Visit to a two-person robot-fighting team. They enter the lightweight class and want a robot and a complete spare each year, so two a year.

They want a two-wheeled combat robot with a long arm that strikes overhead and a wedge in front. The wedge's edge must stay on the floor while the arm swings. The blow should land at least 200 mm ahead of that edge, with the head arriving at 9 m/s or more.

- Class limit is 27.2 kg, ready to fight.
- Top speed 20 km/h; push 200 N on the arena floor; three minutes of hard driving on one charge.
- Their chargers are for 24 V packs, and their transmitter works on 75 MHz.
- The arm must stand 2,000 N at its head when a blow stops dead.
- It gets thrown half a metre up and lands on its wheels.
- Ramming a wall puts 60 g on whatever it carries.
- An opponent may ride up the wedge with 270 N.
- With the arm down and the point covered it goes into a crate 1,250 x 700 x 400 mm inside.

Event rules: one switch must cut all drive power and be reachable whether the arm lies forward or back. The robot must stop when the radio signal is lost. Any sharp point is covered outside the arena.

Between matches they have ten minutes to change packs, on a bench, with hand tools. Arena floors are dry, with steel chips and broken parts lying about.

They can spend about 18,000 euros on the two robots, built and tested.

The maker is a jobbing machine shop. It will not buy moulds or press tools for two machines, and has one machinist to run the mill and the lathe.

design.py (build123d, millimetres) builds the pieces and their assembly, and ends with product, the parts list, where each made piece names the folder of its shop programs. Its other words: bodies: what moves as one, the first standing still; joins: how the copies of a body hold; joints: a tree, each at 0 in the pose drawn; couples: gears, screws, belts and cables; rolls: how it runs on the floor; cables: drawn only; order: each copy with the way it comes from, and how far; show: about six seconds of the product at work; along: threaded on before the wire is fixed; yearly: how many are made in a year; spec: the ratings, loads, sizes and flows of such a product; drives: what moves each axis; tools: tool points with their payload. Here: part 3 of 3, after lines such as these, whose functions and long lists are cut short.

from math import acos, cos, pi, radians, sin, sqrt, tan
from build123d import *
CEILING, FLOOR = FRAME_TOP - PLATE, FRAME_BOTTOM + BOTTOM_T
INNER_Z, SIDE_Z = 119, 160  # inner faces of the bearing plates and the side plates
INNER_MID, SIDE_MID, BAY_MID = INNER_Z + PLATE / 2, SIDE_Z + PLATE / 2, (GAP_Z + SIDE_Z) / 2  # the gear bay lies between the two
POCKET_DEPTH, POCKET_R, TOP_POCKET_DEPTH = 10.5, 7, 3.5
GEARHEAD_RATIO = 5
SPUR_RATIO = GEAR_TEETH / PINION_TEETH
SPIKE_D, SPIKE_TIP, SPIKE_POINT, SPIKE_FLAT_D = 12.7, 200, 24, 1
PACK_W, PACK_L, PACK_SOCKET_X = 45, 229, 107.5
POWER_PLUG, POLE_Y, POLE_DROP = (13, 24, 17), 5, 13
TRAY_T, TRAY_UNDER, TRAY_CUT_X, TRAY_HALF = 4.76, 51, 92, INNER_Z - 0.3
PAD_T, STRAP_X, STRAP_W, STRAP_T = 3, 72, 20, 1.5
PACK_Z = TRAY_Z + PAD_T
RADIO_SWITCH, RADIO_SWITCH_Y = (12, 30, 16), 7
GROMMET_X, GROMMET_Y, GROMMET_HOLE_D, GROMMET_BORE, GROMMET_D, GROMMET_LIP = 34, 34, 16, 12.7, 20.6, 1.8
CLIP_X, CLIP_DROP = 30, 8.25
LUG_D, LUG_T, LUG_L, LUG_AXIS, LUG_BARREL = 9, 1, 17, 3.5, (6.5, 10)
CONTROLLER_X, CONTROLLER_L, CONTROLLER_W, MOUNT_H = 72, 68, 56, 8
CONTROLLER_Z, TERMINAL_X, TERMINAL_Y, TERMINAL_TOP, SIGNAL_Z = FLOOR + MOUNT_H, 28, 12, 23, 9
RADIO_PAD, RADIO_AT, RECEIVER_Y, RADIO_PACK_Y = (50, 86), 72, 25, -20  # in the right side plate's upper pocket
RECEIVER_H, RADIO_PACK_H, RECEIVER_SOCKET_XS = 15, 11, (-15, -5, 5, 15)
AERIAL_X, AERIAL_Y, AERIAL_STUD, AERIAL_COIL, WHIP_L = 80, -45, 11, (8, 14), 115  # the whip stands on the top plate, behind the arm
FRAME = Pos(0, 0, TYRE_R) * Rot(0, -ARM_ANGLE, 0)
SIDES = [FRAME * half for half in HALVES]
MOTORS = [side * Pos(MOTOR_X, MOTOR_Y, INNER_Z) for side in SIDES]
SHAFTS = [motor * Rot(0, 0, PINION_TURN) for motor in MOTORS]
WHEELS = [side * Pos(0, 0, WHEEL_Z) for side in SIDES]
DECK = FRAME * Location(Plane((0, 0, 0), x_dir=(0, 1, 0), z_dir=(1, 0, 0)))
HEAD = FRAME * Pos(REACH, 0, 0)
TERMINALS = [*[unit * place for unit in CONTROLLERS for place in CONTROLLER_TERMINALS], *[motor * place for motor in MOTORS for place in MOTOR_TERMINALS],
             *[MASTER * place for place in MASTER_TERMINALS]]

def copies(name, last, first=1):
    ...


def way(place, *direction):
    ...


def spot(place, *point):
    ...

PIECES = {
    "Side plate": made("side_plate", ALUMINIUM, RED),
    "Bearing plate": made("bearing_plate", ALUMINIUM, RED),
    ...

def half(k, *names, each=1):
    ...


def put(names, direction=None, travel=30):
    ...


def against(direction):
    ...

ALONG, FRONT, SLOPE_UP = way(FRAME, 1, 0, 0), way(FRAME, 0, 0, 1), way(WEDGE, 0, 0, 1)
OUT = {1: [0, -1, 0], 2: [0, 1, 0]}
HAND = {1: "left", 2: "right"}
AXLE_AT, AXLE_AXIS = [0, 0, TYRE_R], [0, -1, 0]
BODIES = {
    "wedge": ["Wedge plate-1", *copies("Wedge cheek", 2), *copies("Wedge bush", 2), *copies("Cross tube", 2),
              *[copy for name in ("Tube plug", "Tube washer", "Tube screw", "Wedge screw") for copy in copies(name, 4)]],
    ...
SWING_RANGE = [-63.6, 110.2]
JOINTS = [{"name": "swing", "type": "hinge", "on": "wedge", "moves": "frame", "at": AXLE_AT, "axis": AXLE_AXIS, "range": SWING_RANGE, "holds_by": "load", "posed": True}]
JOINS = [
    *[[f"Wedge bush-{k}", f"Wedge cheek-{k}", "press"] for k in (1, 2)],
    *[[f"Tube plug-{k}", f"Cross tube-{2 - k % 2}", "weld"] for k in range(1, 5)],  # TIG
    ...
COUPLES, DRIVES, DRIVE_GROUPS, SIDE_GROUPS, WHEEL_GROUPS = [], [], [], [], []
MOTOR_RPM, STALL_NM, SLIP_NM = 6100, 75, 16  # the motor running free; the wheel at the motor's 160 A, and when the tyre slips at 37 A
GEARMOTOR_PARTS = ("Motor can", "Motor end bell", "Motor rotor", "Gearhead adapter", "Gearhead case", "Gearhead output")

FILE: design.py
for k, hand in HAND.items():
    out, inward, motor_at = OUT[k], against(OUT[k]), spot(MOTORS[k - 1], 0, 0, 0)
    BODIES[f"{hand} wheel"] = [
        *half(k, "Half axle", "Inboard bearing inner", "Outboard bearing inner", "Gear key", "Axle gear", "Gear spacer", "Hub spacer", "Hub key", "Hub",
              "Axle washer", "Axle nut", "Tyre", "Tyre foam"),
        *half(k, "Rim half", each=2), *half(k, "Wheel screw", "Rim bolt", "Rim nut", each=3)]
    BODIES[f"{hand} pinion"] = half(k, "Gearhead output", "Pinion key", "Pinion")
    BODIES[f"{hand} rotor"] = half(k, "Motor rotor")
    JOINTS += [{"name": f"{hand} {part}", "type": "hinge", "on": "frame", "moves": f"{hand} {part}", "at": at, "axis": AXLE_AXIS}
               for part, at in (("wheel", spot(WHEELS[k - 1], 0, 0, 0)), ("pinion", motor_at), ("rotor", motor_at))]
    COUPLES += [{"follows": f"{hand} pinion", "drive": f"{hand} wheel", "ratio": -SPUR_RATIO, "between": half(k, "Pinion", "Axle gear")},
                {"follows": f"{hand} rotor", "drive": f"{hand} pinion", "ratio": GEARHEAD_RATIO, "between": half(k, "Motor rotor", "Gearhead output"), "unit": True}]
    DRIVES += [{"joint": f"{hand} wheel", "by": half(k, "Motor can", "Motor rotor"), "rated": SLIP_NM, "peak": STALL_NM,
                "speed": round(6 * MOTOR_RPM / GEARHEAD_RATIO / SPUR_RATIO), "brake": False}]
    JOINS += [[*half(k, "Outboard bearing outer", "Bearing housing"), "press"], [*half(k, "Circlip", "Bearing housing"), "snap"],
              [*half(k, "Inboard bearing inner", "Half axle"), "press"], [*half(k, "Battery plug", "Battery pack"), "press"], [*half(k, "Fuse", "Battery pack"), "press"],
              [*half(k, "Pinion", "Gearhead output"), "press"], [*half(k, "Shaft bush", "Side plate"), "press"], [*half(k, "Pack stop", "Bearing plate"), "glue"],
              *[[dowel, f"Bearing plate-{k}", "press"] for dowel in half(k, "Bay dowel", each=2) + half(k, "Top dowel")],
              *[[f"Tyre-{k}", rim, "press"] for rim in half(k, "Rim half", each=2)]]
    DRIVE_GROUPS.append({"group": f"{hand} drive", "steps": [
        put(half(k, "Bearing plate")), put(half(k, "Bay dowel", each=2), out), put(half(k, "Top dowel"), ALONG),
        put(copies("Grommet", k + 1, 2 * k - 1), inward, 10), put(half(k, "Pack stop"), inward, 10),
        put(half(k, *GEARMOTOR_PARTS), inward, 60), put(half(k, "Gearhead screw", each=4), out),
        put(half(k, "Pinion key"), way(SHAFTS[k - 1], 1, 0, 0), 40), put(half(k, "Pinion"), out, 45),
        {"group": f"{hand} axle", "steps": [put(half(k, "Half axle")), put(half(k, "Inboard bearing outer", "Inboard bearing inner"), inward, 15)]},
        put(f"@{hand} axle", out, 45), put(half(k, "Gear key"), ALONG, 110), put(half(k, "Axle gear"), out, 145), put(half(k, "Gear spacer"), out, 125)]})
    SIDE_GROUPS.append({"group": f"{hand} side", "steps": [
        put(half(k, "Bearing housing")), put(half(k, "Outboard bearing outer", "Outboard bearing inner"), inward, 55), put(half(k, "Circlip"), inward, 40),
        put(half(k, "Side plate"), out, 60), put(half(k, "Housing screw", each=4), inward, 20), put(half(k, "Shaft bush"), inward, 20),
        *([put("Radio pad-1", inward, 20), put(["Receiver-1", "Receiver pack-1"], inward, 20)] if hand == "right" else [])]})
    WHEEL_GROUPS.append({"group": f"{hand} wheel", "steps": [
        put(f"Rim half-{2 * k - 1}"), put(half(k, "Tyre", "Tyre foam"), out, 60), put(f"Rim half-{2 * k}", out, 60),
        put(half(k, "Rim bolt", each=3), out, 70), put(half(k, "Rim nut", each=3), inward, 60),
        put(half(k, "Hub"), inward, 75), put(half(k, "Wheel screw", each=3), out, 70)]})


def screwed_on(direction, *numbers):
    """Ring lugs, then their screws."""
    return [put([f"{name}-{k}" for k in numbers], direction, 45) for name in ("Ring lug", "Terminal screw")]


def slid_on(k, direction, number):
    """The lug of a motor's lower terminal slides in under the upper one."""
    return [{"put": [f"Ring lug-{number}"], "path": [way(MOTORS[k - 1], 0, 0, 12), [45 * v for v in direction]]}, put(f"Terminal screw-{number}", direction, 45)]


ORDER = [
    *DRIVE_GROUPS, put("@left drive"),
    put(["Upper rail-1", "Front rail-1"], FRONT, 40), put(half(1, "Rail screw", each=2), OUT[1]),
    {"group": "tray", "steps": [put("Battery tray-1"), put(copies("Cable clip", 2), against(ALONG)), put("Battery pad-1", ALONG, 10)]},
    put("@tray", OUT[2], 270),
    put("@right drive", OUT[2], 270), put(half(2, "Rail screw", each=2), OUT[2]),
    {"group": "arm", "steps": [
        put("Arm tube-1"), put("Head sleeve-1", FRONT, 120), put("Arm cap-1", ALONG), put("Arm core-1", against(ALONG), 100),
        put("Arm bracket-1", OUT[1]), put(copies("Arm bolt", 2), OUT[1], 75), put(copies("Tie bolt", 2), OUT[1], 75), put(copies("Tie spacer", 2), OUT[2], 50),
        put("Arm bracket-2", OUT[2]), put(copies("Arm washer", 2), OUT[2]), put(copies("Arm nut", 2), OUT[2]), put(copies("Tie nut", 2), OUT[2]),
        put("Spike-1", FRONT, 70), put("Spike pin-1", OUT[1]), put("Ball-1", against(FRONT)),
        {"group": "guard", "steps": [
            put("Guard thimble-1"), put("Grip ring-2", against(FRONT), 20), put("Grip ring-1", against(FRONT), 20), put("Spike guard-1", FRONT, 70)]},
        put("@guard", FRONT, 70)]},
    {"group": "top", "steps": [
        put("Top plate-1"), put("@arm", ALONG), put(copies("Bracket screw", 8), against(ALONG)),
        put(["Master switch-1", "Receiver switch-1"], against(ALONG)), put(copies("Switch screw", 4), ALONG), put("Aerial-1", ALONG)]},
    put("@top", ALONG, 40), put(copies("Top screw", 14, 9), ALONG),
    *[step for k in HAND for step in (SIDE_GROUPS[k - 1], put(f"@{HAND[k]} side", OUT[k], 120), put(half(k, "Top screw", each=4), OUT[k]))],
    {"group": "bottom", "steps": [
        put("Bottom plate-1"), put(copies("Rubber mount", 8), ALONG, 15),
        *[step for k in HAND for step in (
            {"group": f"controller {k}", "steps": [put(f"Speed controller-{k}"), put(f"Servo plug-{k + 4}", OUT[k], 10)]}, put(f"@controller {k}", ALONG))],
        put(copies("Mount screw", 8), ALONG, 40), *screwed_on(OUT[2], 1, 2), *screwed_on(OUT[1], 5, 6), *screwed_on(ALONG, 3, 4, 7, 8)]},
    put("@bottom", against(ALONG), 50), put(copies("Bottom screw", 12), against(ALONG)),
    *slid_on(1, FRONT, 10), *screwed_on(FRONT, 9, 13, 14), *slid_on(2, against(FRONT), 12), *screwed_on(against(FRONT), 11, 15, 16),
    {"put": copies("Servo plug", 4), "path": [[0, -7, 0], way(FRAME, 0, 0, 50)]},
    {"put": ["Servo plug-7"], "path": [way(FRAME, -7, 0, 0), way(FRAME, 0, 0, -70)]},
    put(["Gear guard-1", "Pinion guard-1"], FRONT), put(copies("Guard screw", 18), FRONT),
    put(["Gear guard-2", "Pinion guard-2"], against(FRONT)), put(copies("Guard screw", 28, 19), against(FRONT)),
    put("Rear cover-1", against(FRONT), 40), put(copies("Cover screw", 4), against(FRONT)),
    *[step for k in (2, 1) for step in (
        {"group": f"pack {k}", "steps": [put(f"Battery pack-{k}"), put(f"Fuse-{k}", ALONG, 40)]}, put(f"@pack {k}", against(FRONT), 135))],
    {"put": copies("Battery strap", 2), "in_place": "tied"},
    *[{"put": [f"Battery plug-{k}"], "path": [way(FRAME, -9, 0, 0), way(FRAME, 0, 0, 70 * s)]} for k, s in ((1, -1), (2, 1))],
    {"group": "hatch", "steps": [put("Battery hatch-1"), put("Battery buffer-1", FRONT)]},
    put("@hatch", against(FRONT), 50), put(copies("Hatch screw", 4), against(FRONT)),
    put("Front cover-1", FRONT, 40), put(copies("Front cover screw", 4), FRONT),
    *[step for k in HAND for step in (
        {"group": f"{HAND[k]} cheek", "steps": [put(f"Wedge cheek-{k}"), put(f"Wedge bush-{k}", against(OUT[k]), 20)]}, put(f"@{HAND[k]} cheek", OUT[k], 105))],
    *[step for k in (1, 2) for step in (
        {"group": f"cross tube {k}", "steps": [put(f"Cross tube-{k}"), put(f"Tube plug-{k}", OUT[1]), put(f"Tube plug-{k + 2}", OUT[2])]},
        put(f"@cross tube {k}", SLOPE_UP, 60))],
    *[put(half(k, name, each=2), OUT[k], 40) for k in HAND for name in ("Tube washer", "Tube screw")],
    put("Wedge plate-1", SLOPE_UP), put(copies("Wedge screw", 4), SLOPE_UP),
    *[step for k in HAND for step in (
        put(half(k, "Hub spacer"), OUT[k], 90), put(half(k, "Hub key"), ALONG, 40), WHEEL_GROUPS[k - 1], put(f"@{HAND[k]} wheel", OUT[k], 90),
        put(half(k, "Axle washer"), OUT[k], 65), put(half(k, "Axle nut"), OUT[k], 65))],
]


def lead(d, colour, corners, place=DECK):
    """A wire along straights, each corner rounded to three diameters and a little more."""
    points = [Vector(corner) for corner in corners]
    runs = [(b - a).normalized() for a, b in zip(points, points[1:])]
    stations = [(points[0], runs[0])]
    for corner, before, after in zip(points[1:], runs, runs[1:]):
        back = 3.2 * d * tan(radians(before.get_angle(after)) / 2)
        stations += [(corner - before * back, before), (corner + after * back, after)]
    stations.append((points[-1], runs[-1]))
    return {"d": d, "finish": f"{colour} rubber", "through": [["frame", spot(place, *at), way(place, *run)] for at, run in stations]}


def lug_end(number, past=0):
    """Where the wire leaves that ring lug, or a point further on, in the electrics' coordinates."""
    return tuple(spot(DECK.inverse() * TERMINALS[number - 1], LUG_L + past, 0, LUG_AXIS))


def turned(k, corners):
    """The right end's corners, as they lie at end k."""
    s = (1, -1)[k - 1]
    return [(s * x, s * y, z) for x, y, z in corners]


def power_leads(k):
    """One drive's heavy wires: pack to switch, switch to controller, pack to controller, controller to motor."""
    plug_x, pole_z, plus, minus = PACK_SOCKET_X - POWER_PLUG[0] / 2, PACK_Z - POLE_DROP, POLE_Y - PACK_W / 2, -POLE_Y - PACK_W / 2
    first, pole, motor, y = 4 * k - 3, 11 + 2 * k, 7 + 2 * k, (GROMMET_Y, -GROMMET_Y)[k - 1]
    high, low, clip_z, down_x = GROMMET_X + WIRE_PITCH / 2, GROMMET_X - WIRE_PITCH / 2, TRAY_UNDER - CLIP_DROP, lug_end(1)[0]
    # The first drive's two plus wires cross the frame in the clips under the tray; the second's turn round beside the switch.
    across = lambda z, clipped: [(-85, y, z), (-50, y, clipped), (48, y, clipped)]
    from_pack = ([*across(high, clip_z + WIRE_PITCH / 2), (86, plus, pole_z)], [(-80, y, high), (-80, -plus, pole_z)])[k - 1]
    to_controller = ([*across(low, clip_z - WIRE_PITCH / 2), (down_x, -5, 14)], [(-98, y, low), (-98, 5, low), (-down_x, 5, 0)])[k - 1]
    into_lug = turned(k, [(down_x, -5, lug_end(1, 20)[2])])
    return [
        lead(POWER_D, "red", [lug_end(pole), (lug_end(pole)[0], y, high), *from_pack, *turned(k, [(plug_x, plus, pole_z)])]),
        lead(POWER_D, "red", [lug_end(pole + 1), (lug_end(pole + 1)[0], y, low), *to_controller, *into_lug, lug_end(first, 2), lug_end(first)]),
        lead(POWER_D, "black", [*turned(k, [(plug_x, minus, pole_z), (82, minus, pole_z), (82, -23, 20), (down_x, -TERMINAL_Y, -2)]), lug_end(first + 1)]),
        lead(POWER_D, "red", [lug_end(motor), lug_end(motor, 30), lug_end(first + 2, 9), lug_end(first + 2)]),
        lead(POWER_D, "black", [lug_end(motor + 1), lug_end(motor + 1, 29), lug_end(first + 3, 9), lug_end(first + 3)]),
    ]


def signal_core(k, colour, side):
    """From the receiver through the right grommet, down the bearing plate and under the first controller."""
    s, z, floor, plug_x = (1, -1)[k - 1], RADIO_AT + RECEIVER_SOCKET_XS[k - 1], FLOOR + 3, CONTROLLER_X - CONTROLLER_L / 2 - 6
    bay_x, y = RADIO_PLUG_X - 5 - 3 * k, GROMMET_Y - 2 * s
    corners = [
        (RADIO_PLUG_X, RECEIVER_Y, z), (bay_x, RECEIVER_Y, z), (bay_x, y, 46), (126, y, GROMMET_X), (112, y, GROMMET_X), (116, y - 20, 14), (116, y - 20, floor),
        (s * (plug_x - 8), y - 20, floor), (s * (plug_x - 8), 0, CONTROLLER_Z + SIGNAL_Z), (s * plug_x, 0, CONTROLLER_Z + SIGNAL_Z)]
    return lead(SIGNAL_D, colour, [(x, y + side, z) for x, y, z in corners])


def radio_supply(colour, side):
    """One core from the receiver's pack to its switch, and on to the receiver."""
    y, under, z = side * (SIGNAL_D + 0.2), CEILING - RADIO_SWITCH[2], RADIO_AT + RECEIVER_SOCKET_XS[2]
    pack_x = SIDE_Z + POCKET_DEPTH - PAD_T - RADIO_PACK_H
    return [lead(SIGNAL_D, colour, [(pack_x, y - RADIO_SWITCH_Y, 62), (BAY_MID, y - RADIO_SWITCH_Y, 62), (BAY_MID, y - RADIO_SWITCH_Y, under - 6)]),
            lead(SIGNAL_D, colour, [(BAY_MID, y + RADIO_SWITCH_Y, under), (BAY_MID, y + RADIO_SWITCH_Y, under - 5), (138, y + RECEIVER_Y, z), (RADIO_PLUG_X, y + RECEIVER_Y, z)])]


# Two drive rails, one for each wheel, in 10 gauge silicone wire: NiCd pack, 24 V, 2.4 Ah > its 50 A fuse > keyed plug > one pole of the
#   master switch > controller > motor; minus runs from the plug to the controller. Pack, fuse and controller 1 feed the left motor, 2 the right.
#   The loop has 0.25 ohm (motor 0.15, pack 0.09, leads 0.01): 37 A with the tyre slipping, 96 A with the wheel jammed, and 185 A for a tenth
#   of a second at a full reversal. Plug, switch and controller bear all three. The fuse carries the whole current of its drive: it rides out a
#   reversal, and at 190% opens on a jammed wheel within a minute or so, while the wire warms by 1.7 K a second.
#   The heavy wires end in screwed ring lugs: on the controllers before the bottom plate goes on, on motors and switch through the open faces.
#   Each controller feeds its own fan, and its lamp shows that power is on. Braking is electrical.
#   The master switch is the stop: it cuts both drives. There are no encoders or sensors, and no wire crosses a joint.
# Radio rail: receiver pack, 4.8 V, 0.1 A, charged through the jack > receiver switch > receiver > a signal and a return core to each controller,
#   neutral on signal loss. The receiver lies in the right gear bay, screened from the motors; a short lead joins it to the whip aerial.
#   No wire hangs on cover or hatch.
POWER_D, SIGNAL_D, WIRE_PITCH = 5, 1.3, 5.5
RADIO_PLUG_X = SIDE_Z + POCKET_DEPTH - PAD_T - RECEIVER_H - 6
GROOVE_Z, AERIAL_PLUG_Z = CEILING + TOP_POCKET_DEPTH - 1.4, RADIO_AT + RECEIVER_SOCKET_XS[3]
CABLES = [
    *power_leads(1), *power_leads(2), *radio_supply("red", 1), *radio_supply("black", -1),
    *[signal_core(k, colour, side) for k in HAND for colour, side in (("white", 1), ("black", -1))],
    lead(SIGNAL_D, "grey", [(AERIAL_X + 2, AERIAL_Y, GROOVE_Z), (135, AERIAL_Y, GROOVE_Z), (135, AERIAL_Y, AERIAL_PLUG_Z), (135, RECEIVER_Y, AERIAL_PLUG_Z),
                            (RADIO_PLUG_X, RECEIVER_Y, AERIAL_PLUG_Z)]),
]


def swung(angle, roll):
    """The frame thrown over the axle while the robot rolls to that place."""
    return {"swing": angle, "roll": roll}


product = {
    "name": "Lightweight overhead striker with wedge",
    "yearly": 2,
    "pieces": PIECES,
    "bodies": BODIES,
    "joins": JOINS,
    "joints": JOINTS,
    "couples": COUPLES,
    "drives": DRIVES,
    "tools": [{"on": "Spike-1", "at": spot(HEAD, 0, 0, SPIKE_TIP), "payload_kg": 0}],
    "rolls": {"along": [-1, 0, 0], "wheels": [[f"{hand} wheel", f"Tyre-{k}"] for k, hand in HAND.items()]},
    "cables": CABLES,
    "order": ORDER,
    "show": [
        {"move": swung(SWING_RANGE[0] + 3, 0), "seconds": 0.8},
        {"move": swung(SWING_RANGE[0] + 3, 500), "seconds": 1.2},
        {"move": swung(SWING_RANGE[1] - 1, 420), "seconds": 0.7},
        {"move": swung(SWING_RANGE[1] - 1, 0), "seconds": 1.2},
        {"move": swung(SWING_RANGE[0] + 3, 120), "seconds": 0.9},
        {"move": swung(0, 0), "seconds": 1.2},
    ],
    "spec": {
        "grams": 27100,  # an estimate, with 120 of wire and without the spike's guard: the lightweight class allows 27.2 kg
        "volts": 24,
        "loads": [
            {"on": "Head sleeve-1", "newtons": 2000, "way": against(FRONT)},  # a strike at 16 rad/s that stops dead
            {"on": "Bearing plate-1", "newtons": 5900, "way": [0, 0, -1], "at": spot(SIDES[0], 0, 0, INNER_MID)},  # landing from half a metre: 4400 on the left wheel
            {"on": "Battery tray-1", "newtons": 1600, "way": against(ALONG)},  # both packs in a ram of 60 g
            {"on": "Wedge plate-1", "newtons": 270, "way": [0, 0, -1]},  # an opponent riding up the wedge
            *[{"joint": f"{hand} wheel", "newton_metres": STALL_NM} for hand in HAND.values()]],
    },
}
